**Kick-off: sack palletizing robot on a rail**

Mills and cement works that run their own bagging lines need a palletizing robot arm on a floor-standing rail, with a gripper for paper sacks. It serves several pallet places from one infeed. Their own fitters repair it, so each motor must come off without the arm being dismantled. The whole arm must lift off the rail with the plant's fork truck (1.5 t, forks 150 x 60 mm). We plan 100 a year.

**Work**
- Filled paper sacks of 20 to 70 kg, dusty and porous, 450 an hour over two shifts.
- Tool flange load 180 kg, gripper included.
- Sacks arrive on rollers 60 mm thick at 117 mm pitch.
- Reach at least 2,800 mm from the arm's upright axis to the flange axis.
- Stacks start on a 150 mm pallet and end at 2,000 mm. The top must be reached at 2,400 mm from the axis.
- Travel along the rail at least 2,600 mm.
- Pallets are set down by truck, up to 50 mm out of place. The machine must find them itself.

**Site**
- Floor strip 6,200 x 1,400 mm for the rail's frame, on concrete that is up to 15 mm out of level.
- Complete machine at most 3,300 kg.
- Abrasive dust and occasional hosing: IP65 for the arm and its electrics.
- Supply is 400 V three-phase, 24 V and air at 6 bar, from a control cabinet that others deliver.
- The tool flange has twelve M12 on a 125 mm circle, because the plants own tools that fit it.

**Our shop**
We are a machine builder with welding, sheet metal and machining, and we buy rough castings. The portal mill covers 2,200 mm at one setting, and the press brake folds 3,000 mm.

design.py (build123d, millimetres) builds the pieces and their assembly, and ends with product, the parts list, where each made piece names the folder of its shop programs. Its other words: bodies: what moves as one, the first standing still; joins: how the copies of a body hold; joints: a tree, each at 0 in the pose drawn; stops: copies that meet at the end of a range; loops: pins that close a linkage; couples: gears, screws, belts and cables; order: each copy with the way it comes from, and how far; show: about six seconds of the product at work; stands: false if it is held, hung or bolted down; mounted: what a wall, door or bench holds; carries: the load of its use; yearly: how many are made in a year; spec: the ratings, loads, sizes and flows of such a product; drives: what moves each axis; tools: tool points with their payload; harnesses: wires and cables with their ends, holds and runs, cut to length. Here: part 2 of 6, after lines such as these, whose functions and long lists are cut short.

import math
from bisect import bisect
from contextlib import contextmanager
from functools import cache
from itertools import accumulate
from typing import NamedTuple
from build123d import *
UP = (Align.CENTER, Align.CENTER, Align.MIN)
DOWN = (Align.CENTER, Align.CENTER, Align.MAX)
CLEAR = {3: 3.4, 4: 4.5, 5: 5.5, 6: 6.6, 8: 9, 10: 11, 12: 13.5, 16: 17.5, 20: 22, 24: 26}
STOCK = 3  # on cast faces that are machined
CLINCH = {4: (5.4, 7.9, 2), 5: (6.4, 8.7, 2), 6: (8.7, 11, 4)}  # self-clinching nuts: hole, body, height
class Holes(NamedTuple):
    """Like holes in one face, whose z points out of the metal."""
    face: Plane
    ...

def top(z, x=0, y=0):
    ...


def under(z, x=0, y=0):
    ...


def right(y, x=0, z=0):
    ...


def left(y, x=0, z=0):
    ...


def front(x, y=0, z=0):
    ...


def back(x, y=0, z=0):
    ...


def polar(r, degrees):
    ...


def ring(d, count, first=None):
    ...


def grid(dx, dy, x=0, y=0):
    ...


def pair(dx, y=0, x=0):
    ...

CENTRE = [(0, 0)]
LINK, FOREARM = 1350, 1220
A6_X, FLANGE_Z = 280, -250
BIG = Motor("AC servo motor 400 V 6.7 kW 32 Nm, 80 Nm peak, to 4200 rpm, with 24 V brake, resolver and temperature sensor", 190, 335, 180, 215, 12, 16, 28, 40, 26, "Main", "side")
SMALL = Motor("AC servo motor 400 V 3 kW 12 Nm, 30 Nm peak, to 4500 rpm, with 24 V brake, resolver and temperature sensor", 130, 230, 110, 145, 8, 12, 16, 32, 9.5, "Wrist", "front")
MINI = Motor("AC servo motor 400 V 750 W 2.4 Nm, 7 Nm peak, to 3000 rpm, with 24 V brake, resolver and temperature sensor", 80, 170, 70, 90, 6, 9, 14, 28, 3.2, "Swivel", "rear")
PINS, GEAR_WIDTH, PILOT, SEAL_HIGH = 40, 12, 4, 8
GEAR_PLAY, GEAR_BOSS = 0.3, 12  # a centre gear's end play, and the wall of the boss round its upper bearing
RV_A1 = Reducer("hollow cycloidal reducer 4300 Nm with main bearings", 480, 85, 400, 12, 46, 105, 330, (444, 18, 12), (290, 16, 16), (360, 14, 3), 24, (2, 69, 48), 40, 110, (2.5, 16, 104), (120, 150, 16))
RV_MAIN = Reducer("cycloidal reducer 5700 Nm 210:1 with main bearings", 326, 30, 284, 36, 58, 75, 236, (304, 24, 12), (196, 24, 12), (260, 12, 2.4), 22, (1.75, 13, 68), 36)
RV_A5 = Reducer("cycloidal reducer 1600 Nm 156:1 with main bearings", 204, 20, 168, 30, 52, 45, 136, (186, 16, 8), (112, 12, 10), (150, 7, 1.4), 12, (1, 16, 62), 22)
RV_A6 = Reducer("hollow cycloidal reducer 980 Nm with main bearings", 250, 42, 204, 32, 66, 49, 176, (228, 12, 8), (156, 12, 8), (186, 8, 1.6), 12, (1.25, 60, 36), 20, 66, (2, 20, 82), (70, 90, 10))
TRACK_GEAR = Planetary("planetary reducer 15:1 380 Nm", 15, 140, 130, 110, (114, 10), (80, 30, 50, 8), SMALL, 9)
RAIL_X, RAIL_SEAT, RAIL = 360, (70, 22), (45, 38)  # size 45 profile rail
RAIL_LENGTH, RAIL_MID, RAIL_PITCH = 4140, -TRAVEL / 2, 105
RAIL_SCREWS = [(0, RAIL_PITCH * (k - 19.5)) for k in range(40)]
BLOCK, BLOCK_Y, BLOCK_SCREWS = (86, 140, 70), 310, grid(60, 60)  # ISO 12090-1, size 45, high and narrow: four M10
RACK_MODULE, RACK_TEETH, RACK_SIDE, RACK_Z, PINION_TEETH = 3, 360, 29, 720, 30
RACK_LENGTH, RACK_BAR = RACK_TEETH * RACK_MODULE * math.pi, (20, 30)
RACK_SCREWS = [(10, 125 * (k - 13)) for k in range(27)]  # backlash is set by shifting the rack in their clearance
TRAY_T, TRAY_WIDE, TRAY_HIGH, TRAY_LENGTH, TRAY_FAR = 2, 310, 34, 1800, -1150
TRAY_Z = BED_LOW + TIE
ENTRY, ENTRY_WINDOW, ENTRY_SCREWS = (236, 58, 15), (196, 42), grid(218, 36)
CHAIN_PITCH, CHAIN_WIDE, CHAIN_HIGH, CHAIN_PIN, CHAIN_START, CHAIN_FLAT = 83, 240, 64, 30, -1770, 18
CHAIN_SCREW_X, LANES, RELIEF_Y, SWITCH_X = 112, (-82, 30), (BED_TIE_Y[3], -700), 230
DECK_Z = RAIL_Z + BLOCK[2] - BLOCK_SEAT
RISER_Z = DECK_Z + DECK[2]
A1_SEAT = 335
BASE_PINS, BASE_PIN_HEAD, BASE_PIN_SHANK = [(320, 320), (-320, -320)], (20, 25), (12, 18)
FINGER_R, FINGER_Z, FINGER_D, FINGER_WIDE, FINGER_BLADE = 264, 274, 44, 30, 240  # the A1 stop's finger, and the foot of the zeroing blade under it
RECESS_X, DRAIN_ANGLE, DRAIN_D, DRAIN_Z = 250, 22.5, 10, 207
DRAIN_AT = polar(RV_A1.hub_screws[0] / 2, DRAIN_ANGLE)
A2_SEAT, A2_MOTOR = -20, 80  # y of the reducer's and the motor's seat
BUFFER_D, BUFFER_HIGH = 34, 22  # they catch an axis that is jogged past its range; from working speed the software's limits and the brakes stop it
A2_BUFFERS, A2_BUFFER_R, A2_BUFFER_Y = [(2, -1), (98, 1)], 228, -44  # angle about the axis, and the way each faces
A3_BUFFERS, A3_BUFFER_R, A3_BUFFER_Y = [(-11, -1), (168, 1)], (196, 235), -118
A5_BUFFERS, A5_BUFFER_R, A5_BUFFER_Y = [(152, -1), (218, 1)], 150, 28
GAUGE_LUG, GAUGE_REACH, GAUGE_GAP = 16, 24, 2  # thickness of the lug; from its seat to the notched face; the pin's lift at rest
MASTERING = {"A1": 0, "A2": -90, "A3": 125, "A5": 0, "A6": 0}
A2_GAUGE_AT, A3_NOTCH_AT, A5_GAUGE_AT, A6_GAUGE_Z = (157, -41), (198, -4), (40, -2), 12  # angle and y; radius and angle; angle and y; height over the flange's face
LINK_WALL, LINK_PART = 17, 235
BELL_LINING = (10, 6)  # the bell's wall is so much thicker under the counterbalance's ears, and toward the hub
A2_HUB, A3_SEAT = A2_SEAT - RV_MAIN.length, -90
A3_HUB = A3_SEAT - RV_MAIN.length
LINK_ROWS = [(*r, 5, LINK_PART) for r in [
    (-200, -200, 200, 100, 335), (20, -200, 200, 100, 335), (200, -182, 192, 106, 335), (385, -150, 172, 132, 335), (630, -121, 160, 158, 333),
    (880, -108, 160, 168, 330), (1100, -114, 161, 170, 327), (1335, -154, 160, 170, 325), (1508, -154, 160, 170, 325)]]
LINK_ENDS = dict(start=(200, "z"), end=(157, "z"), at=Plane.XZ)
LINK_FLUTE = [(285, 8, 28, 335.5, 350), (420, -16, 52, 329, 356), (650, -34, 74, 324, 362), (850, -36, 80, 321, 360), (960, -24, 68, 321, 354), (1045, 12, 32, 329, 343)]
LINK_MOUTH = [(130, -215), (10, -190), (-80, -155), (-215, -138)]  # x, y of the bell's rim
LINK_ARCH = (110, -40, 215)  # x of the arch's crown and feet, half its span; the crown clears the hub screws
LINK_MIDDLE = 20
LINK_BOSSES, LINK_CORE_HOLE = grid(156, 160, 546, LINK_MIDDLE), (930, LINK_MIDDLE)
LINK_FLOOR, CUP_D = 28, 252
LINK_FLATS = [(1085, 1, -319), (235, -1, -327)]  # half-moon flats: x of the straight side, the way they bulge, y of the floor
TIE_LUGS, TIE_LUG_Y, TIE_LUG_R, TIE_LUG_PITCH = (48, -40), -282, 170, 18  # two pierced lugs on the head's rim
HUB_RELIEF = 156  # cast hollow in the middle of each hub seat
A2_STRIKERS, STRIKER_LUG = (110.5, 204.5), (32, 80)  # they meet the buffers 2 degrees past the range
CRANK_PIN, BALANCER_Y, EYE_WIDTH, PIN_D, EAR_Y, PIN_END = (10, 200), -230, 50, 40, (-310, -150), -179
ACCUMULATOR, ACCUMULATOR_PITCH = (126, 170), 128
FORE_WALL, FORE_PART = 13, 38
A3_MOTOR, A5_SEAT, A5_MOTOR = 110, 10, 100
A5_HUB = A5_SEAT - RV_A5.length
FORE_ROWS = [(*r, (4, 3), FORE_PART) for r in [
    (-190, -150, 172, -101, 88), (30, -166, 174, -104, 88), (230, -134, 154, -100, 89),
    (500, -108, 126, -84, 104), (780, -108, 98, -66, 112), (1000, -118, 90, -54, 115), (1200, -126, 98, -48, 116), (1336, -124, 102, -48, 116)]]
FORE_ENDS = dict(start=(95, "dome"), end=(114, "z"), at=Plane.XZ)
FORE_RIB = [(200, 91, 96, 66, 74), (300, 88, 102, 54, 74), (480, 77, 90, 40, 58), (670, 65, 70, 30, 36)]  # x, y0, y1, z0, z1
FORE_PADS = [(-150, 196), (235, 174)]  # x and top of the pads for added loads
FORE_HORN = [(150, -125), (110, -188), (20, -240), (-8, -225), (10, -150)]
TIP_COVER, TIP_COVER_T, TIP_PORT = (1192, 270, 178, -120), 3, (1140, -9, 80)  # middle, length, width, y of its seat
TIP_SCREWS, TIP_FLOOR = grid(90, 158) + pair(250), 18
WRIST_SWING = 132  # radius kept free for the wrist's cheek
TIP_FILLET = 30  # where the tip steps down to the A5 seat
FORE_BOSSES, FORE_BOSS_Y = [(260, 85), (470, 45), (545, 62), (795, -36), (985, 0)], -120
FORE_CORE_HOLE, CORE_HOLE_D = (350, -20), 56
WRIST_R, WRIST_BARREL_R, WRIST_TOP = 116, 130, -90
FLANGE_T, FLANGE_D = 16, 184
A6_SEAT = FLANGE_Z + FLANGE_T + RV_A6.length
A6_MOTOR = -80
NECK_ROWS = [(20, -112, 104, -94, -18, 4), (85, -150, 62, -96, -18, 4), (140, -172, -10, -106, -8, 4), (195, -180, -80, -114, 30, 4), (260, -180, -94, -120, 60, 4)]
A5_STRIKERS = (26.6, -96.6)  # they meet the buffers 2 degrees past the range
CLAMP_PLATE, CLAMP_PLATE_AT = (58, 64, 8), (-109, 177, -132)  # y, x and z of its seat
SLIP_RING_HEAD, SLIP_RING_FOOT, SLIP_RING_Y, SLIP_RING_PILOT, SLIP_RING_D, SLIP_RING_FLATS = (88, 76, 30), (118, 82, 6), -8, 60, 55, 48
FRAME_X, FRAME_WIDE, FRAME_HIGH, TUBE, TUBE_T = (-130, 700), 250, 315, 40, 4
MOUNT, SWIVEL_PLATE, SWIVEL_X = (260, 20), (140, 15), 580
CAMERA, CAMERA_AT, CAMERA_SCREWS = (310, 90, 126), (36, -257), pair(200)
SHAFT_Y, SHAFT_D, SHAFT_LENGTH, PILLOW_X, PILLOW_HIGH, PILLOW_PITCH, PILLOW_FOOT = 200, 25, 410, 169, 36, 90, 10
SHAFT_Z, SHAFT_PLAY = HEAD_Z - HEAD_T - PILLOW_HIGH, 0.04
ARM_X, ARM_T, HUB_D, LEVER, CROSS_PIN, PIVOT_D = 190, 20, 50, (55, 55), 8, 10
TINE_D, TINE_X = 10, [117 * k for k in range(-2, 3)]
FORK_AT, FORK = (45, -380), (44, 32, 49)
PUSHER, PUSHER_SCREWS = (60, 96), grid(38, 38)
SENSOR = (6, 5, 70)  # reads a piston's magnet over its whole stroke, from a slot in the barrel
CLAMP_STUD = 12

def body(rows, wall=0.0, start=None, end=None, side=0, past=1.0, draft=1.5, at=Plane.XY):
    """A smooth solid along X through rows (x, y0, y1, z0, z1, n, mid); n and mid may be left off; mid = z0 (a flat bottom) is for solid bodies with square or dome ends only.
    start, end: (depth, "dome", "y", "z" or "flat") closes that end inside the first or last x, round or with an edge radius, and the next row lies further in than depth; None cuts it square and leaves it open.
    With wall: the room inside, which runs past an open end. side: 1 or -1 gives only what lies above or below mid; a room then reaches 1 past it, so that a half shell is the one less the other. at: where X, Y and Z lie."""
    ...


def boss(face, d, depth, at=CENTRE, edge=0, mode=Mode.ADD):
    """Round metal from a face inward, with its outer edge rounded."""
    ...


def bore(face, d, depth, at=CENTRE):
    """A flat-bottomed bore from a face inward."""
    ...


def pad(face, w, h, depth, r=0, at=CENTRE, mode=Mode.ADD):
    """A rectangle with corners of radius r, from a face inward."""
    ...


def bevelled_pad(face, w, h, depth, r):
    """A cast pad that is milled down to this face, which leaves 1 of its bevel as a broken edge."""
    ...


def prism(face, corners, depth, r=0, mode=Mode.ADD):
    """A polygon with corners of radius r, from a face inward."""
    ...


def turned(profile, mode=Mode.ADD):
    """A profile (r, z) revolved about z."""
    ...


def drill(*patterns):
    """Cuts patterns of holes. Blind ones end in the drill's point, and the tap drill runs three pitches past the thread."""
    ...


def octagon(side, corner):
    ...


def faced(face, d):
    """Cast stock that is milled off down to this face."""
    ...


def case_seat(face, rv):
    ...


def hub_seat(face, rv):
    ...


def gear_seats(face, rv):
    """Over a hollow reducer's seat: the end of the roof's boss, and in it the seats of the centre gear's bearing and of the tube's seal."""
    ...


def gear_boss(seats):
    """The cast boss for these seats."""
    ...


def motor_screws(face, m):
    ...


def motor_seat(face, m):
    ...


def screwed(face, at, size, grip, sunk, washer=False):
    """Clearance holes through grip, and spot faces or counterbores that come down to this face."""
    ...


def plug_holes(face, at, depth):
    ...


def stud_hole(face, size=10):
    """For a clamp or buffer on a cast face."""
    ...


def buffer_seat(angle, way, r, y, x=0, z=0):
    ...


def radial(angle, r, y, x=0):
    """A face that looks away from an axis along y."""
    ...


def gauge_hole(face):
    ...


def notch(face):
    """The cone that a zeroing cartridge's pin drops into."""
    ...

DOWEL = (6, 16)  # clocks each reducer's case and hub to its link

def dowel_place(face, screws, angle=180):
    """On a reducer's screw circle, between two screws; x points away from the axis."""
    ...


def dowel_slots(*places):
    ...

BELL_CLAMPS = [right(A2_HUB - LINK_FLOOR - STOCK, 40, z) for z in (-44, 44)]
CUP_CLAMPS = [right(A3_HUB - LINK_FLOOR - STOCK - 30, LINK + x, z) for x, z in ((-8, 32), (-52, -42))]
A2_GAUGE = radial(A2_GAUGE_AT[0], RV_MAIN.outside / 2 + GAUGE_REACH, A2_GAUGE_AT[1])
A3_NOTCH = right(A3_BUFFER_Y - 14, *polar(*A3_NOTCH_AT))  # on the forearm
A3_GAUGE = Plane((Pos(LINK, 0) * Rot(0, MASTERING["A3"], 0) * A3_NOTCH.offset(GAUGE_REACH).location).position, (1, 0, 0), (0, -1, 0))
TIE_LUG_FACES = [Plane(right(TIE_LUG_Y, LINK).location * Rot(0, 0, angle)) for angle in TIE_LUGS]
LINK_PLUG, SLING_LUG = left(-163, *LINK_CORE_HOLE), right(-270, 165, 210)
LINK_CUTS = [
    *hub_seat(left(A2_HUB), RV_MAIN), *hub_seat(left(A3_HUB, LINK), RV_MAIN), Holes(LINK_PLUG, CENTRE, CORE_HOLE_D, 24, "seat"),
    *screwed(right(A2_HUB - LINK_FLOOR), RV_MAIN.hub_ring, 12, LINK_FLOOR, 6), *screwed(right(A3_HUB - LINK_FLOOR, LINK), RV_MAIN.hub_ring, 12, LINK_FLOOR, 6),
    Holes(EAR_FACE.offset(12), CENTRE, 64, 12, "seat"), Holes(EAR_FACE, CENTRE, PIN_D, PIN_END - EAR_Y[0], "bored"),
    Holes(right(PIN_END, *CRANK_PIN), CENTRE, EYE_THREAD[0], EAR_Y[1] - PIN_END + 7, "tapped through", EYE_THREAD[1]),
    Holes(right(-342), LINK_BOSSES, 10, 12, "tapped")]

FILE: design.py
LINK_JIG = [
    *map(stud_hole, BELL_CLAMPS + CUP_CLAMPS), gauge_hole(A2_GAUGE), gauge_hole(-A3_GAUGE.offset(-GAUGE_LUG)),
    *(Holes(face, [(TIE_LUG_R, TIE_LUG_PITCH * k) for k in range(-2, 3)], 9, 14) for face in TIE_LUG_FACES),
    Holes(right(LINK_FLATS[0][2], LINK_FLATS[0][0] + 20, LINK_MIDDLE), [(0, 30 * k) for k in (-1, 0, 1)], 6, 18, "tapped through"),
    Holes(SLING_LUG, CENTRE, 12, 20)]
LINK_DOWELS = [dowel_place(face, RV_MAIN.hub_screws) for face in (left(A2_HUB), left(A3_HUB, LINK))]


@cache
def link_casting():
    (crown, feet, span), (rear, inner) = LINK_ARCH, BELL_LINING
    bell = [(x, z0, z1 - rear, y0 + inner, *rest) for x, z0, z1, y0, *rest in LINK_ROWS[:3]]
    with BuildPart() as room:
        add(body(bell + LINK_ROWS[3:], LINK_WALL, **LINK_ENDS))
        pad(front(LINK + 200), 1000, 1000, 270, mode=Mode.SUBTRACT)
    with BuildPart() as mouth:
        with BuildSketch():
            with BuildLine():
                Spline(*LINK_MOUTH)
                Polyline(LINK_MOUTH[-1], (LINK_MOUTH[-1][0], -350), (LINK_MOUTH[0][0], -350), LINK_MOUTH[0])
            make_face()
        extrude(amount=250, both=True)
        with BuildSketch(right(0)):
            with BuildLine():
                ThreePointArc((feet, -span), (crown, 0), (feet, span))
                Polyline((feet, span), (-250, span), (-250, -span), (feet, -span))
            make_face()
        extrude(amount=400, dir=(0, -1, 0), mode=Mode.INTERSECT)
    with BuildPart() as casting:
        add(body(LINK_ROWS, **LINK_ENDS))
        add(body([(*row, 2) for row in LINK_FLUTE], draft=0, at=Plane.XZ), mode=Mode.SUBTRACT)
        boss(right(-342), 34, 24, LINK_BOSSES, edge=5)
        boss(LINK_PLUG, CORE_HOLE_D + 20, 14)
        pad(A3_GAUGE, 30, 76, GAUGE_LUG, 14, [(0, 23)])
        pad(A3_GAUGE.offset(30), 30, 32, 30 + GAUGE_LUG, 14, [(0, 45)])
        for face in TIE_LUG_FACES:
            prism(face, [(130, -76), (TIE_LUG_R + 12, -50), (TIE_LUG_R + 12, 50), (130, 76)], 14, 6)
        prism(SLING_LUG, [(-60, -30), (40, -30), (16, 18), (-16, 18)], 20, 8)
        pad(left(A3_BUFFER_Y + 12), *STRIKER_LUG[::-1], 76, 8, [(LINK - A3_BUFFER_R[0] - 24, 0)])  # striker of the A3 buffers
        for x, way, floor in LINK_FLATS:
            with BuildSketch(right(floor, x, LINK_MIDDLE)):
                with BuildLine():
                    ThreePointArc((0, -76), (way * 48, 0), (0, 76))
                    Line((0, 76), (0, -76))
                make_face()
            extrude(amount=20, dir=(0, -1, 0), mode=Mode.SUBTRACT)
        add(room.part, mode=Mode.SUBTRACT)
        add(mouth.part, mode=Mode.SUBTRACT)
        for x, hub in ((0, A2_HUB), (LINK, A3_HUB)):
            boss(left(hub + PILOT + STOCK, x), RV_MAIN.hub + 34, LINK_FLOOR + PILOT + 2 * STOCK)
            bore(left(hub + PILOT + STOCK, x), HUB_RELIEF, PILOT + STOCK + 3)
        bore(right(-350, LINK), CUP_D, 350 + A3_HUB - LINK_FLOOR - STOCK)
        for seat in CUP_CLAMPS:
            boss(seat, 34, 36)
        prism(right(A3_HUB - LINK_FLOOR - STOCK - 14, LINK), [(44, -58), (62, -44), (62, -26), (70, -18), (70, 34), (52, 58), (44, 58)], 16, 3)  # ledge on the cup's floor
        pad(A2_GAUGE, 92, 30, GAUGE_LUG, 8, [(-35, 0)])
        for angle in A2_STRIKERS:
            root = Plane(right(-144).location * Rot(0, 0, angle))
            pad(root, 90, STRIKER_LUG[1] + 8, 40, 19, [(A2_BUFFER_R - 25, 0)])
            pad(root.offset(-14), *STRIKER_LUG, 130 + A2_BUFFER_Y + 14, 15, [(A2_BUFFER_R, 0)])
        x, z = CRANK_PIN
        with BuildSketch(right(EAR_Y[0] - STOCK)):  # ears for the counterbalance's pin
            with BuildLine():
                ThreePointArc((x + 14, z + 42), (x - 44, z), (x - 6, z - 44))
                Polyline((x - 6, z - 44), (x + 110, z - 40), (x + 130, z - 30), (x + 14, z + 42))
            make_face()
        extrude(amount=EAR_Y[1] - EAR_Y[0] + STOCK, dir=(0, 1, 0))
        pad(right(BALANCER_Y - EYE_WIDTH / 2 - 4, x + 10, z), 190, 200, EYE_WIDTH + 8, 30, mode=Mode.SUBTRACT)
        bore(LINK_PLUG.offset(10), CORE_HOLE_D - 2 * STOCK, 50)
    return casting.part


@cache
def make_link_arm():
    with BuildPart() as link:
        add(link_casting())
        drill(*LINK_CUTS, *LINK_JIG)
        dowel_slots(*LINK_DOWELS)
    return link.part


A3_MOTOR_SEAT, TIP_SEAT, FORE_PLUG = left(A3_MOTOR), right(TIP_COVER[3], TIP_COVER[0]), right(-102, *FORE_CORE_HOLE)
A3_THREADS = Holes(right(A3_SEAT), RV_MAIN.case_ring, 12, 38, "tapped")
TIP_THREADS = Holes(TIP_SEAT, TIP_SCREWS, 5, 11, "tapped")
A3_BUFFER_SEATS = [buffer_seat(*b, r, A3_BUFFER_Y) for b, r in zip(A3_BUFFERS, A3_BUFFER_R)]
A5_BUFFER_SEATS = [buffer_seat(*b, A5_BUFFER_R, A5_BUFFER_Y, FOREARM) for b in A5_BUFFERS]
A5_GAUGE = radial(A5_GAUGE_AT[0], RV_A5.outside / 2 + GAUGE_REACH, A5_GAUGE_AT[1], FOREARM)
FORE_CLAMPS = [right(FORE_BOSS_Y, *at) for at in FORE_BOSSES]
FORE_FILLER, FORE_DRAIN = top(169, 0, -44), Plane(Rot(0, 30, 0) * under(-167, 0, -44).location)  # seats of the A3 oil plugs
FORE_PLUGS = [plug_holes(seat.offset(7), CENTRE, depth) for seat, depth in ((FORE_FILLER, 40), (FORE_DRAIN, 38))]
FORE_CUTS = [
    faced(right(A3_SEAT), RV_MAIN.outside + 16)._replace(kind="seat"), case_seat(right(A3_SEAT), RV_MAIN)[1], A3_THREADS,
    faced(A3_MOTOR_SEAT, 290), *motor_seat(A3_MOTOR_SEAT, BIG), *hub_seat(left(A5_HUB, FOREARM), RV_A5),
    *screwed(right(A5_HUB - TIP_FLOOR, FOREARM), RV_A5.hub_ring, 10, TIP_FLOOR, 5, washer=True), TIP_THREADS, Holes(FORE_PLUG, CENTRE, CORE_HOLE_D, 22, "seat")]
FORE_JIG = [
    *FORE_PLUGS, *(stud_hole(f, size) for f, size in zip(FORE_CLAMPS, (8, 10, 8, 10, 8))), *(stud_hole(f, 8) for f in A3_BUFFER_SEATS + A5_BUFFER_SEATS),
    *(Holes(top(z, x, -15), [(0, -35), (0, 35)], 10, 16, "tapped") for x, z in FORE_PADS), Holes(right(-56), [(28, -210)], 14, 36),
    gauge_hole(A5_GAUGE), notch(A3_NOTCH)]
FORE_DOWELS = [dowel_place(right(A3_SEAT), RV_MAIN.case_screws), dowel_place(left(A5_HUB, FOREARM), RV_A5.hub_screws)]


def wrist_room(w, h, r=0):
    """Takes the tip's left side away, with a fillet at the foot of the step."""
    with BuildPart() as room:
        pad(right(A5_HUB - 2, FOREARM + 100), w, h, 200, r)
        fillet(room.edges().group_by(Axis.Y)[0], TIP_FILLET)
    add(room.part, mode=Mode.SUBTRACT)


@cache
def forearm_casting():
    length, width = TIP_COVER[1:3]
    with BuildPart() as room:
        add(body(FORE_ROWS, FORE_WALL, **FORE_ENDS))
        pad(right(A3_SEAT - 20), 280, 400, RV_MAIN.room + 20 + FORE_WALL, at=[(-60, 0)], mode=Mode.SUBTRACT)
        boss(right(A3_SEAT - 20), RV_MAIN.outside + 14, RV_MAIN.room + 20 + FORE_WALL, mode=Mode.SUBTRACT)
        boss(A3_MOTOR_SEAT, 70 + 2 * FORE_WALL, 200, mode=Mode.SUBTRACT)
        pad(A3_MOTOR_SEAT, BIG.side + 24, BIG.side + 24, 34, 25, mode=Mode.SUBTRACT)
        boss(right(A5_HUB - TIP_FLOOR - STOCK, FOREARM), 2 * (WRIST_SWING + FORE_WALL + 4), 200, mode=Mode.SUBTRACT)
        boss(right(FORE_BOSS_Y), 44, 32, FORE_BOSSES[3:], mode=Mode.SUBTRACT)
        pad(left(150, FOREARM - 150), 74, 100, 150 - A5_BUFFER_Y + 34, 12, [(0, -90), (0, 110)], Mode.SUBTRACT)
        pad(TIP_SEAT, length + 90, width + 120, 22, at=[(40, 0)], mode=Mode.SUBTRACT)
    with BuildPart() as casting:
        add(body(FORE_ROWS, **FORE_ENDS))
        add(body([(*row, 2) for row in FORE_RIB], draft=0))
        boss(right(A3_SEAT - STOCK), RV_MAIN.outside + 12, 62, edge=6)
        bevelled_pad(A3_MOTOR_SEAT, BIG.side + 10, BIG.side + 10, 60, 25)
        for x, z in FORE_PADS:
            pad(top(z, x, -15), 36, 110, 100, 10)
        prism(right(-56), FORE_HORN[::-1], 36, 8)
        pad(A3_BUFFER_SEATS[0], 80, 36, 50, 6, [(26, 0)])
        pad(A3_BUFFER_SEATS[0], 50, 64, 50, 6, [(57, -14)])  # its root in the hub
        angle, r = A3_BUFFERS[1][0], A3_BUFFER_R[1]
        prism(right(A3_BUFFER_Y - 14), [polar(at, angle - behind) for at, behind in ((180, 17), (180, 34), (190, 34), (r + 16, 6), (r + 18, 0), (180, 0))], 80, 4)
        pad(Plane(right(A3_SEAT + 4).location * Rot(0, 0, angle - 14)), 50, 60, 56, 6, [(172, 0)])
        boss(right(FORE_BOSS_Y), 36, 42, FORE_BOSSES)
        boss(FORE_PLUG, CORE_HOLE_D + 20, 16)
        bevelled_pad(TIP_SEAT, length + 2, width + 2, 48, width / 2)
        wrist_room(2 * WRIST_SWING + 200, 2 * WRIST_SWING + 2, WRIST_SWING)
        wrist_room(370, 400)
        boss(left(A5_HUB + PILOT + STOCK, FOREARM), RV_A5.hub + 24, 16)
        for seat in A5_BUFFER_SEATS:  # the left shoulders carry the buffers, and give way to their strikers
            pad(seat, BUFFER_D + 2, BUFFER_D, 34, 8)
            pad(seat.offset(100), 80, 48, 100, 6, [(19, 0)], Mode.SUBTRACT)
        pad(A5_GAUGE, 70, 28, GAUGE_LUG, 8, [(-26, 0)])
        pad(A5_GAUGE, 24, 28, 54, 8, [(-49, 0)])
        add(room.part, mode=Mode.SUBTRACT)
        pad(TIP_SEAT.offset(10), length - 40, width - 40, 44, width / 2 - 21, mode=Mode.SUBTRACT)
        bore(FORE_PLUG.offset(10), CORE_HOLE_D - 2 * STOCK, 50)
        bore(FORE_DRAIN.offset(15), 20, 15)  # a flat for the drain's drill and plug
        bore(right(A3_SEAT - STOCK), RV_MAIN.spigot - 2 * STOCK, RV_MAIN.room + STOCK)
        bore(A3_MOTOR_SEAT.offset(10), 70, 200)
        bore(left(A5_HUB + 20, FOREARM), 70, 60)
    return casting.part


@cache
def make_forearm():
    with BuildPart() as forearm:
        add(forearm_casting())
        pad(TIP_SEAT.offset(10), TIP_COVER[1] + 20, TIP_COVER[2] + 20, 10, mode=Mode.SUBTRACT)
        drill(*FORE_CUTS, *FORE_JIG)
        dowel_slots(*FORE_DOWELS)
    return forearm.part


A5_MOTOR_SEAT, A6_MOTOR_SEAT = left(A5_MOTOR), top(A6_MOTOR, A6_X, RV_A6.offset)
A6_THREADS, A6_GEAR_SEATS = Holes(under(A6_SEAT, A6_X), RV_A6.case_ring, 8, 20, "tapped"), gear_seats(under(A6_SEAT, A6_X), RV_A6)
CLAMP_PLATE_SEAT, CHEEK_CLAMP = right(*CLAMP_PLATE_AT), under(-136, 40, 56)
CLAMP_PLATE_THREADS = Holes(CLAMP_PLATE_SEAT, [(19, -19), (19, 19)], 6, 13, "tapped")
SLIP_RING_SEAT = top(WRIST_TOP, A6_X)
SLIP_RING_THREADS = Holes(SLIP_RING_SEAT, pair(104, -14), 5, 10, "tapped")
WRIST_PLUGS = [plug_holes(A5_MOTOR_SEAT, [(0, 73), (0, -73)], 30), plug_holes(top(WRIST_TOP, A6_X), [(78, -30), (0, -80)], 24)]
WRIST_BOSS = right(-WRIST_BARREL_R - 4, A6_X, -135)
WRIST_CUTS = [
    faced(right(A5_SEAT), 2 * WRIST_R + 4), case_seat(right(A5_SEAT), RV_A5)[1], faced(A5_MOTOR_SEAT, 190), *motor_seat(A5_MOTOR_SEAT, SMALL),
    *screwed(A5_MOTOR_SEAT.offset(-10), RV_A5.case_ring, 8, A5_MOTOR - A5_SEAT - 10, 10, washer=True),
    faced(under(A6_SEAT, A6_X), 2 * WRIST_BARREL_R + 10), case_seat(under(A6_SEAT, A6_X), RV_A6)[1], A6_THREADS, *motor_seat(A6_MOTOR_SEAT, SMALL),
    *A6_GEAR_SEATS, *WRIST_PLUGS, Holes(SLIP_RING_SEAT, CENTRE, SLIP_RING_PILOT, 16, "bored")]
WRIST_JIG = [stud_hole(CHEEK_CLAMP), stud_hole(WRIST_BOSS, 8), CLAMP_PLATE_THREADS, SLIP_RING_THREADS]
WRIST_DOWELS = [dowel_place(right(A5_SEAT), RV_A5.case_screws), dowel_place(under(A6_SEAT, A6_X), RV_A6.case_screws, 90)]


@cache
def wrist_casting():
    with BuildPart() as room:
        add(body(NECK_ROWS, 14, draft=0, at=Plane.XZ))
        boss(left(150), 2 * WRIST_R - 12, 300, mode=Mode.SUBTRACT)
        boss(top(0, A6_X), 2 * WRIST_BARREL_R - 6, 300, mode=Mode.SUBTRACT)
        pad(front(70), 600, 600, 200, mode=Mode.SUBTRACT)
        pad(front(400), 600, 600, 215, mode=Mode.SUBTRACT)
    with BuildPart() as casting:
        boss(left(A5_MOTOR - 2), 2 * WRIST_R, A5_MOTOR - 2 - A5_SEAT + STOCK, edge=10)
        add(body(NECK_ROWS, draft=0, at=Plane.XZ))
        boss(top(WRIST_TOP, A6_X), 2 * WRIST_BARREL_R, WRIST_TOP - A6_SEAT + STOCK, edge=8)
        pad(A6_MOTOR_SEAT.offset(STOCK), SMALL.side + 2, SMALL.side + 2, 30, 18)
        boss(under(A6_SEAT + 16, A6_X, RV_A6.offset), 96, 70, edge=16)
        boss(A5_MOTOR_SEAT.offset(STOCK), 176, 10)
        pad(CLAMP_PLATE_SEAT, 20, CLAMP_PLATE[1] - 4, 30, 6, [(19, 0)])
        pad(SLIP_RING_SEAT.offset(STOCK), SLIP_RING_FOOT[0] + 2, SLIP_RING_FOOT[1] + 2, 8, 10, [(0, SLIP_RING_Y)])
        for angle, (_, way) in zip(A5_STRIKERS, A5_BUFFERS):
            horn = [polar(r, angle + way * behind) for r, behind in ((100, 0), (A5_BUFFER_R + 10, 0), (A5_BUFFER_R + 8, 9), (108, 30))]
            prism(right(A5_BUFFER_Y - 16), horn[::way], 28, 3)
        boss(CHEEK_CLAMP, 30, 30)
        boss(WRIST_BOSS, 26, 14)
        add(room.part, mode=Mode.SUBTRACT)
        bore(under(-185, 118, 56), 30, 60)  # core hole
        bore(right(A5_SEAT - STOCK), RV_A5.spigot - 2 * STOCK, RV_A5.room + 14)
        bore(A5_MOTOR_SEAT.offset(10), 56, 60)
        bore(under(A6_SEAT - STOCK, A6_X), RV_A6.spigot - 2 * STOCK, RV_A6.room + 9)
        gear_boss(A6_GEAR_SEATS)
        bore(A6_MOTOR_SEAT.offset(10), 56, 72)
        bore(top(WRIST_TOP + 20, A6_X), SLIP_RING_PILOT - 2 * STOCK, 60)
    return casting.part


@cache
def make_wrist_housing():
    with BuildPart() as wrist:
        add(wrist_casting())
        pad(A6_MOTOR_SEAT.offset(10), SMALL.side + 4, SMALL.side + 4, 10, 19, mode=Mode.SUBTRACT)
        pad(SLIP_RING_SEAT.offset(12), SLIP_RING_FOOT[0] + 4, SLIP_RING_FOOT[1] + 4, 12, 10, [(0, SLIP_RING_Y)], Mode.SUBTRACT)
        drill(*WRIST_CUTS, *WRIST_JIG)
        dowel_slots(*WRIST_DOWELS)
    return wrist.part


# ---------------------------------------------------------------- Standard parts
CAP_HEAD = {3: 5.5, 4: 7, 5: 8.5, 6: 10, 8: 13, 10: 16, 12: 18, 16: 24}
CAP_KEY = {3: 2.5, 4: 3, 5: 4, 6: 5, 8: 6, 10: 8, 12: 10, 16: 14}


def hexagon(face, across, depth, mode=Mode.ADD):
    prism(face, ring(across / math.cos(math.pi / 6), 6, 0), depth, mode=mode)

@cache
def make_screw(d, length):
    with BuildPart() as screw:
        turned([(0, -length), (d / 2 - 0.6, -length), (d / 2, 0.6 - length), (d / 2, 0), (CAP_HEAD[d] / 2, 0), (CAP_HEAD[d] / 2, d), (0, d)])
        hexagon(top(d), CAP_KEY[d], 0.55 * d, Mode.SUBTRACT)
    return screw.part


@cache
def make_base_bolt():
    with BuildPart() as bolt:
        hexagon(top(15), 36, 15)
        Cylinder(12, 60, align=DOWN)
    return bolt.part


@cache
def make_nut(d, across, high):
    with BuildPart() as nut:
        hexagon(top(high), across, high)
        Hole(d / 2)
    return nut.part


@cache
def make_rod(d, length, align=UP):
    with BuildPart() as rod:
        Cylinder(d / 2, length, align=align)
    return rod.part


@cache
def make_ring(inside, outside, high):
    with BuildPart() as part:
        Cylinder(outside / 2, high, align=UP)
        Hole(inside / 2)
    return part.part


@cache
def make_o_ring(inside, cord):
    with BuildPart() as part:
        Torus((inside + cord) / 2, cord / 2)
    return part.part


@cache
def make_studded(d, high, stud=8):
    """A buffer or a capped gauge cartridge on its threaded stud."""
    with BuildPart() as part:
        boss(top(high), d, high, edge=3)
        Cylinder(stud / 2, CLAMP_STUD, align=DOWN)
    return part.part


@cache
def make_cartridge():
    """Its spring holds the pin up until a gauge is screwed on in place of the cap."""
    with BuildPart() as cartridge:
        add(make_studded(16, 16))
        turned([(0, 0), (2, 0), (2, GAUGE_GAP + 2 - GAUGE_REACH), (0, GAUGE_GAP - GAUGE_REACH)])
    return cartridge.part


@cache
def make_u_ring(inside, outside, high):
    """Its lips face +z."""
    a, b = inside / 2, outside / 2
    with BuildPart() as seal:
        turned([(a, 0), (b, 0), (b + 0.3, high), (b - 1.2, high), ((a + b) / 2, high / 2), (a + 1.2, high), (a - 0.3, high)])
    return seal.part


@cache
def make_circlip(journal):
    seat, *_, groove, wide = EYE_BEARINGS[journal]
    thick = round(wide)
    with BuildPart() as clip:
        add(make_ring(seat - 6, groove, thick))
        pad(top(thick), 20, 16, thick, at=[(seat / 2, 0)], mode=Mode.SUBTRACT)
    return clip.part


@cache
def make_oil_plug(d=10, length=9):
    with BuildPart() as plug:
        Cylinder(d / 2, length, align=DOWN)
        hexagon(top(0), d / 2, 5, Mode.SUBTRACT)
    return plug.part


@cache
def make_nipple(across, high):
    """A bursting plug or a filling coupling on its M10 x 1 stud."""
    with BuildPart() as nipple:
        Cylinder(5, 9, align=DOWN)
        hexagon(top(3), across, 3)
        boss(top(high), across - 1, high, edge=0.5)
    return nipple.part


@cache
def make_clinch_nut(d):
    shank, outside, high = CLINCH[d]
    with BuildPart() as nut:
        turned([(d / 2, -0.9), (shank / 2, -0.9), (shank / 2, 0), (outside / 2, 0), (outside / 2, high), (d / 2, high)])
    return nut.part


@cache
def make_tine_nut():
    with BuildPart() as nut:
        hexagon(top(8.4), 16, 8.4)
        boss(top(11.4), 15, 3, edge=1)
        Hole(TINE_D / 2)
    return nut.part


@cache
def make_locating_pin(flatted=False):
    """DIN 6321: a g6 head with a lead-in stands on the plate, an n6 shank is pressed into it. Flatted, it bears only along y."""
    (d, high), (shank, deep) = BASE_PIN_HEAD, BASE_PIN_SHANK
    r, stem = d / 2 - 0.01, shank / 2 + 0.01
    with BuildPart() as pin:
        turned([(0, -deep), (stem - 0.5, -deep), (stem, 2 - deep), (stem, 0), (r, 0), (r, high - 9), (r - 2.4, high), (0, high)])
        if flatted:
            pad(top(high), 10, 30, high, at=pair(24), mode=Mode.SUBTRACT)
    return pin.part


@cache
def make_core_plug():
    r = CORE_HOLE_D / 2
    ribs = [(r + out, -z - drop) for z in (2, 5, 8) for out, drop in ((-0.5, 0), (0.5, 0), (0.5, 1), (-0.5, 2.5))]
    with BuildPart() as plug:
        turned([(0, 2), (r + 6, 2), (r + 6, 0), (r - 0.5, 0), *ribs, (r - 4, ribs[-1][1]), (r - 4, 0), (0, 0)])
    return plug.part


@cache
def make_grommet(d, sheet, inside=0):
    """Its lip springs out behind the sheet."""
    r = d / 2
    with BuildPart() as grommet:
        turned([(inside / 2, 3), (r + 5, 3), (r + 5, 0), (r, 0), (r, -sheet), (r + 2, -sheet), (r + 1, -sheet - 3), (inside / 2, -sheet - 3)])
    return grommet.part


@cache
def make_edge_trim():
    with BuildPart() as trim:
        pad(top(2), TRAY_T + 4, 100, 12)
        pad(top(0), TRAY_T - 0.4, 100, 10, mode=Mode.SUBTRACT)
    return trim.part


@cache
def make_clamp(inside, high, stud, tilt):
    """A hinged conduit clamp on a stem; the conduit runs along x."""
    eye = Plane(Pos(0, 0, high) * Rot(0, 90 - tilt, 0))
    with BuildPart() as clamp:
        Cylinder(stud / 2, CLAMP_STUD, align=DOWN)
        hexagon(top(6), 2 * stud + 2, 6)
        foot = eye.from_local_coords((inside / 2 + 3, 0, 0))
        prism(right(-stud), [(-8, 6), (8, 6), (foot.X + 8, foot.Z + 3), (foot.X - 8, foot.Z)], 2 * stud)
        boss(eye.offset(10), inside + 9, 20)
        bore(eye.offset(40), inside, 80)
    return clamp.part


# ---------------------------------------------------------------- Servo motors
SPLINE_TEETH, SOCKET_D = 12, 26


def spline(d):
    """A motor shaft's spline, centred on its flanks as DIN 5480 9H/8f and gauged with its hub; the flanks are drawn straight"""
    return [polar(d / 2 - drop, (k + share) * 360 / SPLINE_TEETH) for k in range(SPLINE_TEETH) for drop, share in ((1.2, -0.35), (0, -0.15), (0, 0.15), (1.2, 0.35))]


def motor_sockets(m):
    """The mouths of the power socket and the signal socket."""
    x = m.side / 2 + 16
    if m.plugs == "side":
        return [left(22, x, m.length - drop) for drop in (105, 55)]
    return [(under(m.length - 62, x, y) if m.plugs == "front" else top(m.length - 8, x, y)) for y in (18, -18)]


def motor_stack(m):
    """Where the stator, the brake, the rear shield and the resolver begin, and where the room ends."""
    return [round(share * m.length) for share in (0.14, 0.64, 0.76, 0.84, 0.92)]


@cache
def make_motor_case(m):
    stator, brake, shield, resolver, end = motor_stack(m)
    waist = m.side - 6
    notch = round(waist - (m.circle - CAP_HEAD[m.screw] - 6) / math.sqrt(2))
    with BuildPart() as case:
        prism(top(m.flange), octagon(m.side, round(m.side / 14)), m.flange)
        prism(top(shield), octagon(waist, notch), shield - m.flange, 5)
        prism(top(end + 8), octagon(waist - 8, notch - 4), end + 8 - shield, 9)
        fillet(case.edges().group_by(Axis.Z)[-1], 5)
        boss(top(m.length), round(m.side / 3.5), m.length - end - 4, edge=3)
        Cylinder(m.spigot / 2 - 0.02, PILOT - 0.4, align=DOWN)
        if m is MINI:
            pad(left(waist / 2 + 0.5, 0, shield - 34), 26, 54, 1, 2)  # rating plate
        for mouth in motor_sockets(m):
            boss(mouth, SOCKET_D, 40, edge=1)
            root = mouth.offset(-27).origin
            pad(front(root.X, root.Y, root.Z), 24, 24, 27)
        r, seat = round(0.42 * m.side) - 2, m.shaft + 2
        turned([(0, -PILOT), (m.shaft / 2 + 1.5, -PILOT), (m.shaft / 2 + 1.5, 2), (seat, 2), (seat, 12), (r, 12), (r, shield), (seat, shield), (seat, end), (0, end)], Mode.SUBTRACT)
        turned([(m.spigot / 2 - 6, -PILOT), (m.spigot / 2 - 2, -PILOT), (m.spigot / 2 - 2, 2.4 - PILOT), (m.spigot / 2 - 6, 2.4 - PILOT)], Mode.SUBTRACT)
        drill(Holes(top(m.flange), ring(m.circle, 4), CLEAR[m.screw], m.flange))
    return case.part


def shaft_thread(m):
    return Holes(under(-m.reach), CENTRE, 5, 16, "tapped")


@cache
def make_rotor(m):
    stator, brake, shield, resolver, end = motor_stack(m)
    journal, magnets = m.shaft / 2 + 0.98, round(0.24 * m.side)
    with BuildPart() as rotor:
        turned([(0, -PILOT), (journal, -PILOT), (journal, 12.1), (journal + 3, 12.1), (journal + 3, stator + 8), (magnets, stator + 8), (magnets, brake - 16),
                (journal + 3, brake - 16), (journal + 3, shield - 0.1), (journal, shield - 0.1), (journal, end - 1), (0, end - 1)])
        prism(top(-PILOT), spline(m.shaft), m.reach - PILOT)
        drill(shaft_thread(m))
    return rotor.part


@cache
def make_stator(m):
    stator, brake = motor_stack(m)[:2]
    inside, outside = round(0.24 * m.side) + 1, round(0.42 * m.side) - 2
    with BuildPart() as pack:
        turned([(inside + 2, stator - 6), (outside - 3, stator - 6), (outside - 3, stator + 8), (outside, stator + 8), (outside, brake - 16), (outside - 3, brake - 16),
                (outside - 3, brake - 3), (inside + 2, brake - 3), (inside + 2, brake - 16), (inside, brake - 16), (inside, stator + 8), (inside + 2, stator + 8)])
    return pack.part


def make_brake(m):
    brake, shield = motor_stack(m)[1:3]
    return make_ring(m.shaft + 8.4, round(0.7 * m.side), shield - brake)


def make_resolver(m):
    resolver, end = motor_stack(m)[3:]
    return make_ring(m.shaft + 3, 2 * m.shaft + 4, end - resolver)


def make_motor_bearing(m):
    return make_ring(m.shaft + 2, 2 * m.shaft + 4, 10)


# ---------------------------------------------------------------- Reducers
def gear(module, teeth, gap_at=None):
    """Corners of a spur gear with a tooth on +x, or with a gap at that angle."""
    pitch_r, turn = module * teeth / 2, 0 if gap_at is None else gap_at + 180 / teeth
    base_r = pitch_r * math.cos(math.radians(20))

    def half(r):
        roll = math.acos(min(base_r / r, 1))
        return math.degrees((math.pi / 2 - 0.16) / teeth + math.tan(math.radians(20)) - math.radians(20) - math.tan(roll) + roll)

    flank = [(r, half(r)) for r in (pitch_r - 1.25 * module, pitch_r, pitch_r + 0.85 * module)]
    return [polar(r, turn + k * 360 / teeth + a) for k in range(teeth) for r, a in [(r, -a) for r, a in flank] + flank[::-1]]


def hub_threads(rv):
    return Holes(under(-rv.length), rv.hub_ring, rv.hub_screws[2], 1.5 * rv.hub_screws[2] + 3, "tapped")


def case_threads(rv):
    return Holes(top(0), rv.case_ring, rv.case_screws[2], rv.flange, "tapped through")


def reducer_dowels(rv):
    """The dowels' tight holes in the case and in the hub."""
    return [Holes(dowel_place(face, screws), CENTRE, DOWEL[0] - 0.02, DOWEL[1] / 2, "reamed") for face, screws in ((top(0), rv.case_screws), (under(-rv.length), rv.hub_screws))]


A6_GAUGE = front(FLANGE_D / 2 + GAUGE_REACH, 0, A6_GAUGE_Z - FLANGE_T - RV_A6.length)
A6_DRAIN = Holes(Plane(Rot(0, 0, 60) * front(RV_A6.outside / 2, 0, RV_A6.sump).location), CENTRE, 10, 11, "tapped", 1)


@cache
def make_reducer_case(rv, tapped=False):
    low, wall, seat = 7 - rv.length, rv.spigot / 2 - 0.02, rv.pins[0] / 2 + 2
    size = rv.case_screws[2]
    with BuildPart() as case:
        turned([(seat, low), (wall, low), (wall, 3), (wall - 2.4, 3), (wall - 2.4, 7), (wall, 7), (wall, rv.nose - 1), (wall - 1, rv.nose), (seat, rv.nose),
                (seat, rv.discs_top), (seat - 2, rv.discs_top), (seat - 2, rv.discs_bottom), (seat, rv.discs_bottom)])
        turned([(wall - 1, -rv.flange), (rv.outside / 2, -rv.flange), (rv.outside / 2, -1), (rv.outside / 2 - 1, 0), (wall - 1, 0)])
        boss(top(rv.discs_top - 0.5), rv.pins[1], 2 * rv.disc + 0.5, ring(rv.pins[0], PINS, 0))
        drill(case_threads(rv) if tapped else Holes(top(0), rv.case_ring, CLEAR[size], rv.flange))
        if rv is RV_A1:  # the notched skirt, and the trailing stop's finger
            with Locations((0, 0, -rv.flange)), PolarLocations(rv.outside / 2, rv.case_screws[1] - 1, 200, 340):
                Box(44, 30, 52, align=UP, mode=Mode.SUBTRACT)
            pad(back(-FINGER_R, 0, FINGER_Z - A1_SEAT), FINGER_WIDE, FINGER_D - 4, 36)
            boss(right(-FINGER_WIDE / 2, -FINGER_R, FINGER_Z - A1_SEAT), FINGER_D, FINGER_WIDE)
            blade = under(FINGER_BLADE - A1_SEAT, -FINGER_R)
            pad(blade, 14, FINGER_WIDE - 6, 20)
            drill(notch(blade))
        elif rv is RV_A6:  # the skirt, notched for the screws, and the zeroing cartridge's lug
            turned([(wall + 2, -rv.flange), (rv.outside / 2, -rv.flange), (rv.outside / 2, -rv.flange - 16), (wall + 2, -rv.flange - 16)])
            with Locations((0, 0, -rv.flange)), PolarLocations(rv.case_screws[0] / 2, rv.case_screws[1], 180 / rv.case_screws[1]):
                Box(30, 22, 16, align=DOWN, mode=Mode.SUBTRACT)
            pad(A6_GAUGE.offset(20), 40, 22, 20, mode=Mode.SUBTRACT)
            pad(A6_GAUGE, 24, 20, GAUGE_LUG, at=[(0, 2)])
            drill(gauge_hole(A6_GAUGE)._replace(depth=GAUGE_REACH), A6_DRAIN, Holes(A6_DRAIN.face, CENTRE, 8, rv.outside / 2 - seat + 1))
        elif tapped:
            axis, (angle, y), face = ("A2", A2_GAUGE_AT, A2_SEAT) if rv is RV_MAIN else ("A5", A5_GAUGE_AT, A5_SEAT)
            drill(notch(Plane(Rot(0, 0, MASTERING[axis] - angle) * front(rv.outside / 2, 0, y - face).location)))
        drill(reducer_dowels(rv)[0])
    return case.part


@cache
def make_carrier(rv):
    journal = rv.crank - 2 * rv.pins[2] - 4
    with BuildPart() as carrier:
        boss(under(-rv.length), rv.hub - 0.04, rv.length + rv.discs_bottom)
        boss(top(rv.nose + 2), rv.hub - 0.04, rv.nose + 2 - rv.discs_top)
        boss(top(rv.discs_top), rv.crank - 2 * rv.pins[2] - 1, rv.discs_top - rv.discs_bottom, ring(2 * rv.crank_r, 3, 60))
        bore(top(rv.nose + 2), journal, rv.nose + 10 - rv.discs_bottom, ring(2 * rv.crank_r, 3, 0))
        bore(top(rv.nose + 2), rv.bore or 12, rv.length + rv.nose + 2 if rv.bore else 10)
        drill(hub_threads(rv), reducer_dowels(rv)[1])
        if rv.ball:  # the seat of the centre gear's bearing, relieved under its inner ring
            bore(top(rv.nose + 2), rv.ball[1], rv.ball[2] + 1)
            bore(top(rv.nose + 2), rv.ball[1] - 8, rv.ball[2] + 2)
        if rv is RV_A1:  # the oil's ways out, from under the discs and from over the lip seal
            bore(top(rv.discs_bottom), DRAIN_D, rv.length + rv.discs_bottom, [DRAIN_AT])
            bore(Plane(Rot(0, 0, DRAIN_ANGLE) * front(rv.hub / 2, 0, rv.sump).location), 5, (rv.hub - rv.hub_screws[0]) / 2)
    return carrier.part


@cache
def make_crank(rv):
    """The eccentrics are drawn over their needle cages."""
    e = rv.pins[2]
    with BuildPart() as crank:
        boss(top(rv.nose + 4), rv.crank - 2 * e - 4.08, rv.nose + 11.9 - rv.discs_bottom)
        boss(under(rv.discs_bottom + 0.5, e), rv.crank - 0.08, rv.disc)
        boss(top(rv.discs_top - 0.5, -e), rv.crank - 0.08, rv.disc)
        prism(top(rv.nose + 4 + GEAR_WIDTH), gear(rv.teeth[0], rv.teeth[2], 180), GEAR_WIDTH)
    return crank.part


@cache
def make_cycloid_disc(rv):
    r, pin, e = rv.pins[0] / 2, rv.pins[1] / 2 + 0.25, rv.pins[2]
    lobes = []
    for k in range(10 * (PINS - 1)):
        t = k * math.tau / (10 * (PINS - 1))
        lean = math.atan2(math.sin((1 - PINS) * t), r / (e * PINS) - math.cos((1 - PINS) * t))
        lobes.append((r * math.cos(t) - pin * math.cos(t + lean) - e * math.cos(PINS * t), r * math.sin(t) - pin * math.sin(t + lean) - e * math.sin(PINS * t)))
    with BuildPart() as disc:
        with BuildSketch():
            with BuildLine():
                Spline(*lobes, periodic=True)
            make_face()
            with PolarLocations(rv.crank_r, 6):
                Circle(rv.crank / 2, mode=Mode.SUBTRACT)
            Circle((rv.bore or rv.crank) / 2 + e + 1, mode=Mode.SUBTRACT)
        extrude(amount=rv.disc)
    return disc.part


@cache
def make_input_gear(rv, m, seat):
    """The pinion on a motor whose seat lies that far over the reducer's; z = 0 at the motor's seat."""
    low = rv.nose + 4 - seat + (GEAR_WIDTH + 2) * bool(rv.spur)
    with BuildPart() as pinion:
        prism(top(low + GEAR_WIDTH + 1), gear(*rv.spur[:2], 180) if rv.spur else gear(*rv.teeth[:2]), GEAR_WIDTH + 1)
        boss(top(-PILOT - 0.2), m.shaft + 10, -PILOT - 1.2 - low - GEAR_WIDTH)
        prism(top(0), spline(m.shaft + 0.04), m.reach, mode=Mode.SUBTRACT)
        if rv.spur:
            drill(*screwed(under(-m.reach - 3), CENTRE, 5, 3, 30))
        else:
            boss(top(low), 11.92, 11.9)
    return pinion.part


@cache
def make_centre_gear(rv):
    """It runs in two ball bearings, clear of the cable tube."""
    (journal, outside, wide), (low, high) = rv.ball, rv.ball_z
    with BuildPart() as wheel:
        prism(top(rv.nose + GEAR_WIDTH + 6), gear(*rv.teeth[:2]), GEAR_WIDTH + 3.9)
        prism(top(rv.nose + 2 * GEAR_WIDTH + 6), gear(rv.spur[0], rv.spur[2]), GEAR_WIDTH)
        boss(under(rv.nose + 2.1), rv.teeth[0] * (rv.teeth[1] + 4), 1.8)
        bore(under(high - 1), outside + 2 * GEAR_BOSS + 6, wide)
        for shoulder in (top(high), under(low + wide)):
            boss(shoulder, journal + 6, 2)
        boss(top(high + wide), journal - 0.04, high + wide - low)
        Hole(rv.bore / 2)
    return wheel.part


def make_main_bearing(rv):
    return make_ring(rv.hub, rv.pins[0] + 4, rv.bearing)


def make_lip_seal(rv):
    return make_ring(rv.hub - 0.04, rv.pins[0] + 4, SEAL_HIGH)


def planetary_threads(p):
    return Holes(under(-p.hub[1]), ring(p.hub[2], 6), p.hub[3], 16, "tapped")


@cache
def make_planetary_case(p):
    m = p.motor
    with BuildPart() as case:
        pad(top(12), p.side, p.side, 12, 8)
        boss(top(p.length - 24), p.spigot + 4, p.length - 36)
        pad(top(p.length), m.side, m.side, 24, 8)
        Cylinder(p.spigot / 2 - 0.02, 12, align=DOWN)
        turned([(0, -12), (p.hub[0] / 2, -12), (p.hub[0] / 2, 14), (p.spigot / 2 - 4, 14), (p.spigot / 2 - 4, 60), (18, 60), (18, p.length - PILOT),
                (m.spigot / 2, p.length - PILOT), (m.spigot / 2, p.length), (0, p.length)], Mode.SUBTRACT)
        hexagon(right(-m.side / 2, -12, p.length - 12), 8, 4, Mode.SUBTRACT)  # the plug over the coupling's clamping screw
        drill(motor_screws(top(p.length), m), Holes(top(12), grid(p.screws[0], p.screws[0]), CLEAR[p.screws[1]], 12))
    return case.part


@cache
def make_planetary_output(p):
    r, reach = p.hub[0] / 2 - 0.03, p.hub[1]
    with BuildPart() as output:
        turned([(0, -reach - 6), (9.98, -reach - 6), (9.98, -reach), (r, -reach), (r, 14.1), (p.spigot / 2 - 4.5, 14.1), (p.spigot / 2 - 4.5, 59.9), (6, 59.9), (6, 30), (0, 30)])
        drill(planetary_threads(p))
    return output.part


@cache
def make_planetary_sun(p):
    with BuildPart() as sun:
        turned([(0, 30.1), (5.96, 30.1), (5.96, 61), (17.96, 61), (17.96, p.length - PILOT - 0.2), (0, p.length - PILOT - 0.2)])
        prism(top(p.length), spline(p.motor.shaft + 0.04), p.motor.reach + 0.2, mode=Mode.SUBTRACT)
    return sun.part


# ---------------------------------------------------------------- Bought parts of the track
BLOCK_THREADS = Holes(top(BLOCK[2]), BLOCK_SCREWS, 10, 17, "tapped")
CHAIN_THREADS = Holes(top(CHAIN_HIGH / 2, CHAIN_PITCH / 2), [(0, -CHAIN_SCREW_X), (0, CHAIN_SCREW_X)], 6, CHAIN_HIGH, "tapped through")
LANE_D, RELIEF_SCREWS, SWITCH_SCREWS = (21, 36), pair(212), pair(30, 0, SWITCH_X)


def rail_section(play=0):
    w, h = RAIL[0] / 2 + play, RAIL[1] + play
    side = [(w, 0), (w, 12), (w - 6, 17), (w - 6, 22), (w, 27), (w, h - 3), (w - 3, h)]
    return side + [(-x, z) for x, z in side[::-1]]


@cache
def make_rail():
    with BuildPart() as rail:
        prism(right(-RAIL_LENGTH / 2), rail_section(), RAIL_LENGTH)
        drill(*screwed(top(21), RAIL_SCREWS, 12, 21, RAIL[1] - 21))
    return rail.part


@cache
def make_runner_block():
    with BuildPart() as block:
        pad(top(BLOCK[2]), *BLOCK[:2], BLOCK[2] - 9.5, 3)
        prism(right(-BLOCK[1]), rail_section(0.04), 2 * BLOCK[1], mode=Mode.SUBTRACT)
        drill(BLOCK_THREADS)
    return block.part


@cache
def make_rack():
    pitch, line = RACK_MODULE * math.pi, RACK_SIDE - RACK_MODULE
    flank = [(x, pitch / 4 + (x - line) * math.tan(math.radians(20))) for x in (RACK_SIDE, line - 1.25 * RACK_MODULE)]
    gaps = [(x, k * pitch + y) for k in range(1 - RACK_TEETH // 2, RACK_TEETH // 2) for x, y in [(x, -y) for x, y in flank] + flank[::-1]]
    with BuildPart() as rack:
        prism(top(RACK_SIDE), [(0, RACK_LENGTH / 2), (0, -RACK_LENGTH / 2), (RACK_SIDE, -RACK_LENGTH / 2), *gaps, (RACK_SIDE, RACK_LENGTH / 2)], RACK_SIDE)
        drill(*screwed(top(20), RACK_SCREWS, 8, 20, RACK_SIDE - 20))
    return rack.part


PINION_HIGH = RISER_Z - TRACK_GEAR.hub[1] - RACK_Z


@cache
def make_track_pinion():
    with BuildPart() as pinion:
        prism(top(RACK_SIDE + 2), gear(RACK_MODULE, PINION_TEETH), RACK_SIDE + 1)
        boss(top(PINION_HIGH), TRACK_GEAR.hub[0], PINION_HIGH - RACK_SIDE - 2)
        Hole(10)
        drill(*screwed(under(10), ring(TRACK_GEAR.hub[2], 6), 8, PINION_HIGH - 10, 9))
    return pinion.part


@cache
def make_chain_link(end=False):
    """From its pivot along x to the next; it bends toward +z. The end links have threaded bushes."""
    half, plate = CHAIN_WIDE / 2, 6
    with BuildPart() as link:
        for side in (right, left):
            outer = side(0).offset(half)
            for face, x in ((outer, 0), (outer.offset(-plate - 0.2), CHAIN_PITCH)):
                boss(face, CHAIN_HIGH - 1, plate, [(x, 0)])
                pad(face, CHAIN_PITCH / 2, CHAIN_HIGH - 1, plate, at=[(x / 2 + CHAIN_PITCH / 4, 0)])
            pad(outer, 18, CHAIN_HIGH, 16, at=[(CHAIN_PITCH / 2, 0)])
        for face, length in ((under(-CHAIN_HIGH / 2), CHAIN_PITCH - 5), (top(CHAIN_HIGH / 2), CHAIN_PITCH - 24)):
            pad(face, length, CHAIN_WIDE - 4 * plate - 1, 4, at=[(CHAIN_PITCH / 2, 0)])
        bore(right(-half), CHAIN_PIN, CHAIN_WIDE)
        bore(right(-half, CHAIN_PITCH), CHAIN_PIN + 0.3, CHAIN_WIDE)
        if end:
            drill(CHAIN_THREADS)
    return link.part


@cache
def make_chain_pivots():
    with BuildPart() as pivots:
        for side in (right, left):
            boss(side(0).offset(CHAIN_WIDE / 2 + 0.5), CHAIN_PIN, 12.5)
    return pivots.part


COMB_Z = [6 + (d - CHAIN_HIGH) / 2 for d in LANE_D]


@cache
def make_chain_comb():
    """Grips the two bundles between a link's floor and lid."""
    with BuildPart() as comb:
        Box(12, 200, CHAIN_HIGH - 8)
        for y, z, d in zip(LANES, COMB_Z, LANE_D):
            bore(front(6, y, z), d, 12)
    return comb.part


@cache
def make_strain_relief():
    with BuildPart() as clamp:
        pad(top(8), 230, 24, 8)
        pad(top(CHAIN_HIGH - 4), 196, 24, CHAIN_HIGH - 4)
        for x, d in zip(LANES, LANE_D):
            bore(right(-12, x, CHAIN_HIGH / 2), d, 24)
        drill(Holes(top(8), RELIEF_SCREWS, CLEAR[6], 8))
    return clamp.part


@cache
def make_cable_entry():
    """A split frame with a gasket, and a slit grommet for each cable; those of a bundle are drawn as one opening."""
    with BuildPart() as entry:
        pad(top(ENTRY[2]), *ENTRY, 5)
        for x, d in zip(LANES, LANE_D):
            bore(top(ENTRY[2], x), d, ENTRY[2])
        drill(Holes(top(ENTRY[2]), ENTRY_SCREWS, CLEAR[5], ENTRY[2]))
    return entry.part


CLIP_EYE = (12, 3.4)


@cache
def make_cable_clip():
    with BuildPart() as clip:
        pad(top(2, 3), 18, 10, 2)
        boss(right(-5, *CLIP_EYE), 6.6, 10)
        bore(right(-5, *CLIP_EYE), 4.7, 10)
        Hole(CLEAR[5] / 2)
    return clip.part


@cache
def make_limit_switch():
    with BuildPart() as switch:
        pad(top(8), 44, 40, 8, 3)
        boss(top(DECK_Z - TRAY_Z - 4), 18, DECK_Z - TRAY_Z - 4, edge=1)
        boss(right(-22, 0, 24), 12, 22)
        drill(Holes(top(8), pair(30), CLEAR[5], 8))
    return switch.part


# ---------------------------------------------------------------- Bought electrics and fluid parts
HOOD_SCREWS, HOOD_WINDOW, HOOD_GLAND = grid(32, 130), (36, 112), right(-102, 0, 63)


@cache
def make_power_socket():
    """Heavy-duty panel housing, size 24B, with a stirrup at each end that locks the hood."""
    with BuildPart() as socket:
        pad(top(4), 44, 140, 4, 3)
        pad(top(26), 43, 120, 22, 5)
        pad(top(0), HOOD_WINDOW[0] - 2, HOOD_WINDOW[1] - 2, 12)
        for end in (1, -1):
            for face in (front(23.5), front(-21.5)):
                prism(face, [(end * y, z) for y, z in ((24, 10), (42, 10), (75, 20), (75, 29), (44, 29), (36, 36), (24, 36))][::end], 2, 2)
            pad(top(29, 0, end * 73), 43, 4, 9)
        drill(Holes(top(4), HOOD_SCREWS, CLEAR[4], 4))
    return socket.part


@cache
def make_power_plug():
    """A high hood with an M50 gland, whose seal has a hole for each of the five motor cables."""
    with BuildPart() as hood:
        prism(front(21.5), [(-60, 26), (60, 26), (60, 60), (20, 92), (-60, 92)], 43, 4)
        boss(HOOD_GLAND.offset(-34), 56, 30, edge=2)
        hexagon(HOOD_GLAND.offset(-26), 55, 8)
        boss(HOOD_GLAND, 50, 26, edge=3)
        hexagon(HOOD_GLAND.offset(-5), 55, 15)
    return hood.part


@cache
def make_round_socket():
    with BuildPart() as socket:
        hexagon(top(4), 28, 4)
        Cylinder(SOCKET_D / 2, 22, align=UP)
        Cylinder(10, 10, align=DOWN)
    return socket.part


@cache
def make_accumulator():
    d, length = ACCUMULATOR
    with BuildPart() as vessel:
        with BuildSketch(Plane.XZ):
            with Locations((0, length / 2 + 10)):
                SlotOverall(length, d, rotation=90)
            split(bisect_by=Plane.YZ)
        revolve(axis=Axis.Z)
        hexagon(top(16), 36, 16)
        Cylinder(8, CLAMP_STUD, align=DOWN)
        boss(top(length + 38), 30, 34, edge=3)
    return vessel.part


@cache
def make_gauge():
    with BuildPart() as gauge:
        boss(top(42), 66, 28, edge=3)
        hexagon(top(14), 17, 14)
        Cylinder(5, 9, align=DOWN)
        bore(top(42), 56, 2)
        with Locations((0, 0, 40)):
            with PolarLocations(23, 10, 135, 300):
                Box(6, 1, 1, mode=Mode.SUBTRACT)
            Box(36, 2, 2, rotation=(0, 0, 40))
    return gauge.part


SLIP_RING_WAYS = ("swivel signal", "swivel power", "Ethernet", "air", "camera", "valves")
SLIP_RING_SOCKETS = [top(SLIP_RING_HEAD[2] + 8, x, SLIP_RING_Y + y) for x in (29, 0, -29) for y in (18, -18)]
STATOR_END, ROTOR_END = FLANGE_Z - WRIST_TOP + 4, FLANGE_Z - WRIST_TOP - MOUNT[1] - 2
# The tool plugs into the rotor's end; unplugged, it comes off over these sockets
ROTOR_SOCKETS = [under(ROTOR_END - 8, x, y) for x, y in ((14, 12.5), (14, -12.5), (-8, 17.5), (-3, 0), (-8, -17.5), (-21, 0))]


@cache
def make_slip_ring_stator():
    with BuildPart() as stator:
        for size in (SLIP_RING_FOOT, SLIP_RING_HEAD):
            pad(top(size[2], 0, SLIP_RING_Y), *size, 8)
        turned([(0, 0), (SLIP_RING_PILOT / 2 - 0.05, 0), (SLIP_RING_PILOT / 2 - 0.05, -8), (SLIP_RING_D / 2, -8), (SLIP_RING_D / 2, STATOR_END), (16, STATOR_END), (16, -20), (20, -20), (20, -10), (0, -10)])
        for socket in SLIP_RING_SOCKETS:
            boss(socket, 16, 8)
        drill(Holes(top(SLIP_RING_FOOT[2]), SLIP_RING_THREADS.at, CLEAR[5], SLIP_RING_FOOT[2]))
    return stator.part


@cache
def make_slip_ring_rotor():
    with BuildPart() as rotor:
        turned([(0, ROTOR_END), (SLIP_RING_D / 2, ROTOR_END), (SLIP_RING_D / 2, STATOR_END - 0.5), (15.95, STATOR_END - 0.5), (15.95, -19.95), (19.5, -19.95), (19.5, -10.05), (0, -10.05)])
        pad(top(0), SLIP_RING_D, 10, -ROTOR_END, at=[(0, side * (SLIP_RING_FLATS / 2 + 5)) for side in (-1, 1)], mode=Mode.SUBTRACT)
        for socket, d in zip(ROTOR_SOCKETS, (17, 17, 12, 15, 12, 12)):
            boss(socket, d, 8)
    return rotor.part


CAMERA_SOCKETS = [front(CAMERA[0] / 2 + 12, -CAMERA[1] / 2 + y, 25) for y in (14, -14)]
CAMERA_THREADS = Holes(left(0, 0, TUBE / 2 - FRAME_HIGH - CAMERA_AT[1]), CAMERA_SCREWS, 6, 12, "tapped")


@cache
def make_camera():
    w, deep, h = CAMERA
    with BuildPart() as camera:
        pad(left(0), w, h, deep, 5)
        prism(right(-deep), [(-95, -h / 2), (95, -h / 2), (0, 38 - h / 2)], 14, mode=Mode.SUBTRACT)
        bore(under(-h / 2, 0, -deep / 2), 36, 4, pair(240) + CENTRE)
        for socket in CAMERA_SOCKETS:
            boss(socket, 14, 12)
        drill(CAMERA_THREADS)
    return camera.part


CYLINDER_D, CYLINDER_BODY, CYLINDER_PORTS, CYLINDER_PISTON = 96, (27, 140), (40, 128), (42, 62)
CYLINDER_SPAN, CLEVIS = math.dist(FORK_AT, (SHAFT_Y + LEVER[0], SHAFT_Z + LEVER[1])), 40
CYLINDER_SLOTS = [Plane((side * CYLINDER_D / 2, 0, 85), (0, -side, 0), (side, 0, 0)) for side in (-1, 1)]
PUSHER_SLOT = Plane((PUSHER[0] / 2, 0, 52), (0, 1, 0), (1, 0, 0))


def sensor_slot(face):
    pad(face, SENSOR[0], 120, SENSOR[1], mode=Mode.SUBTRACT)


@cache
def make_cylinder_sensor():
    """Its lead leaves toward +y."""
    with BuildPart() as sensor:
        pad(top(3), SENSOR[0], SENSOR[2], SENSOR[1] + 3)
    return sensor.part
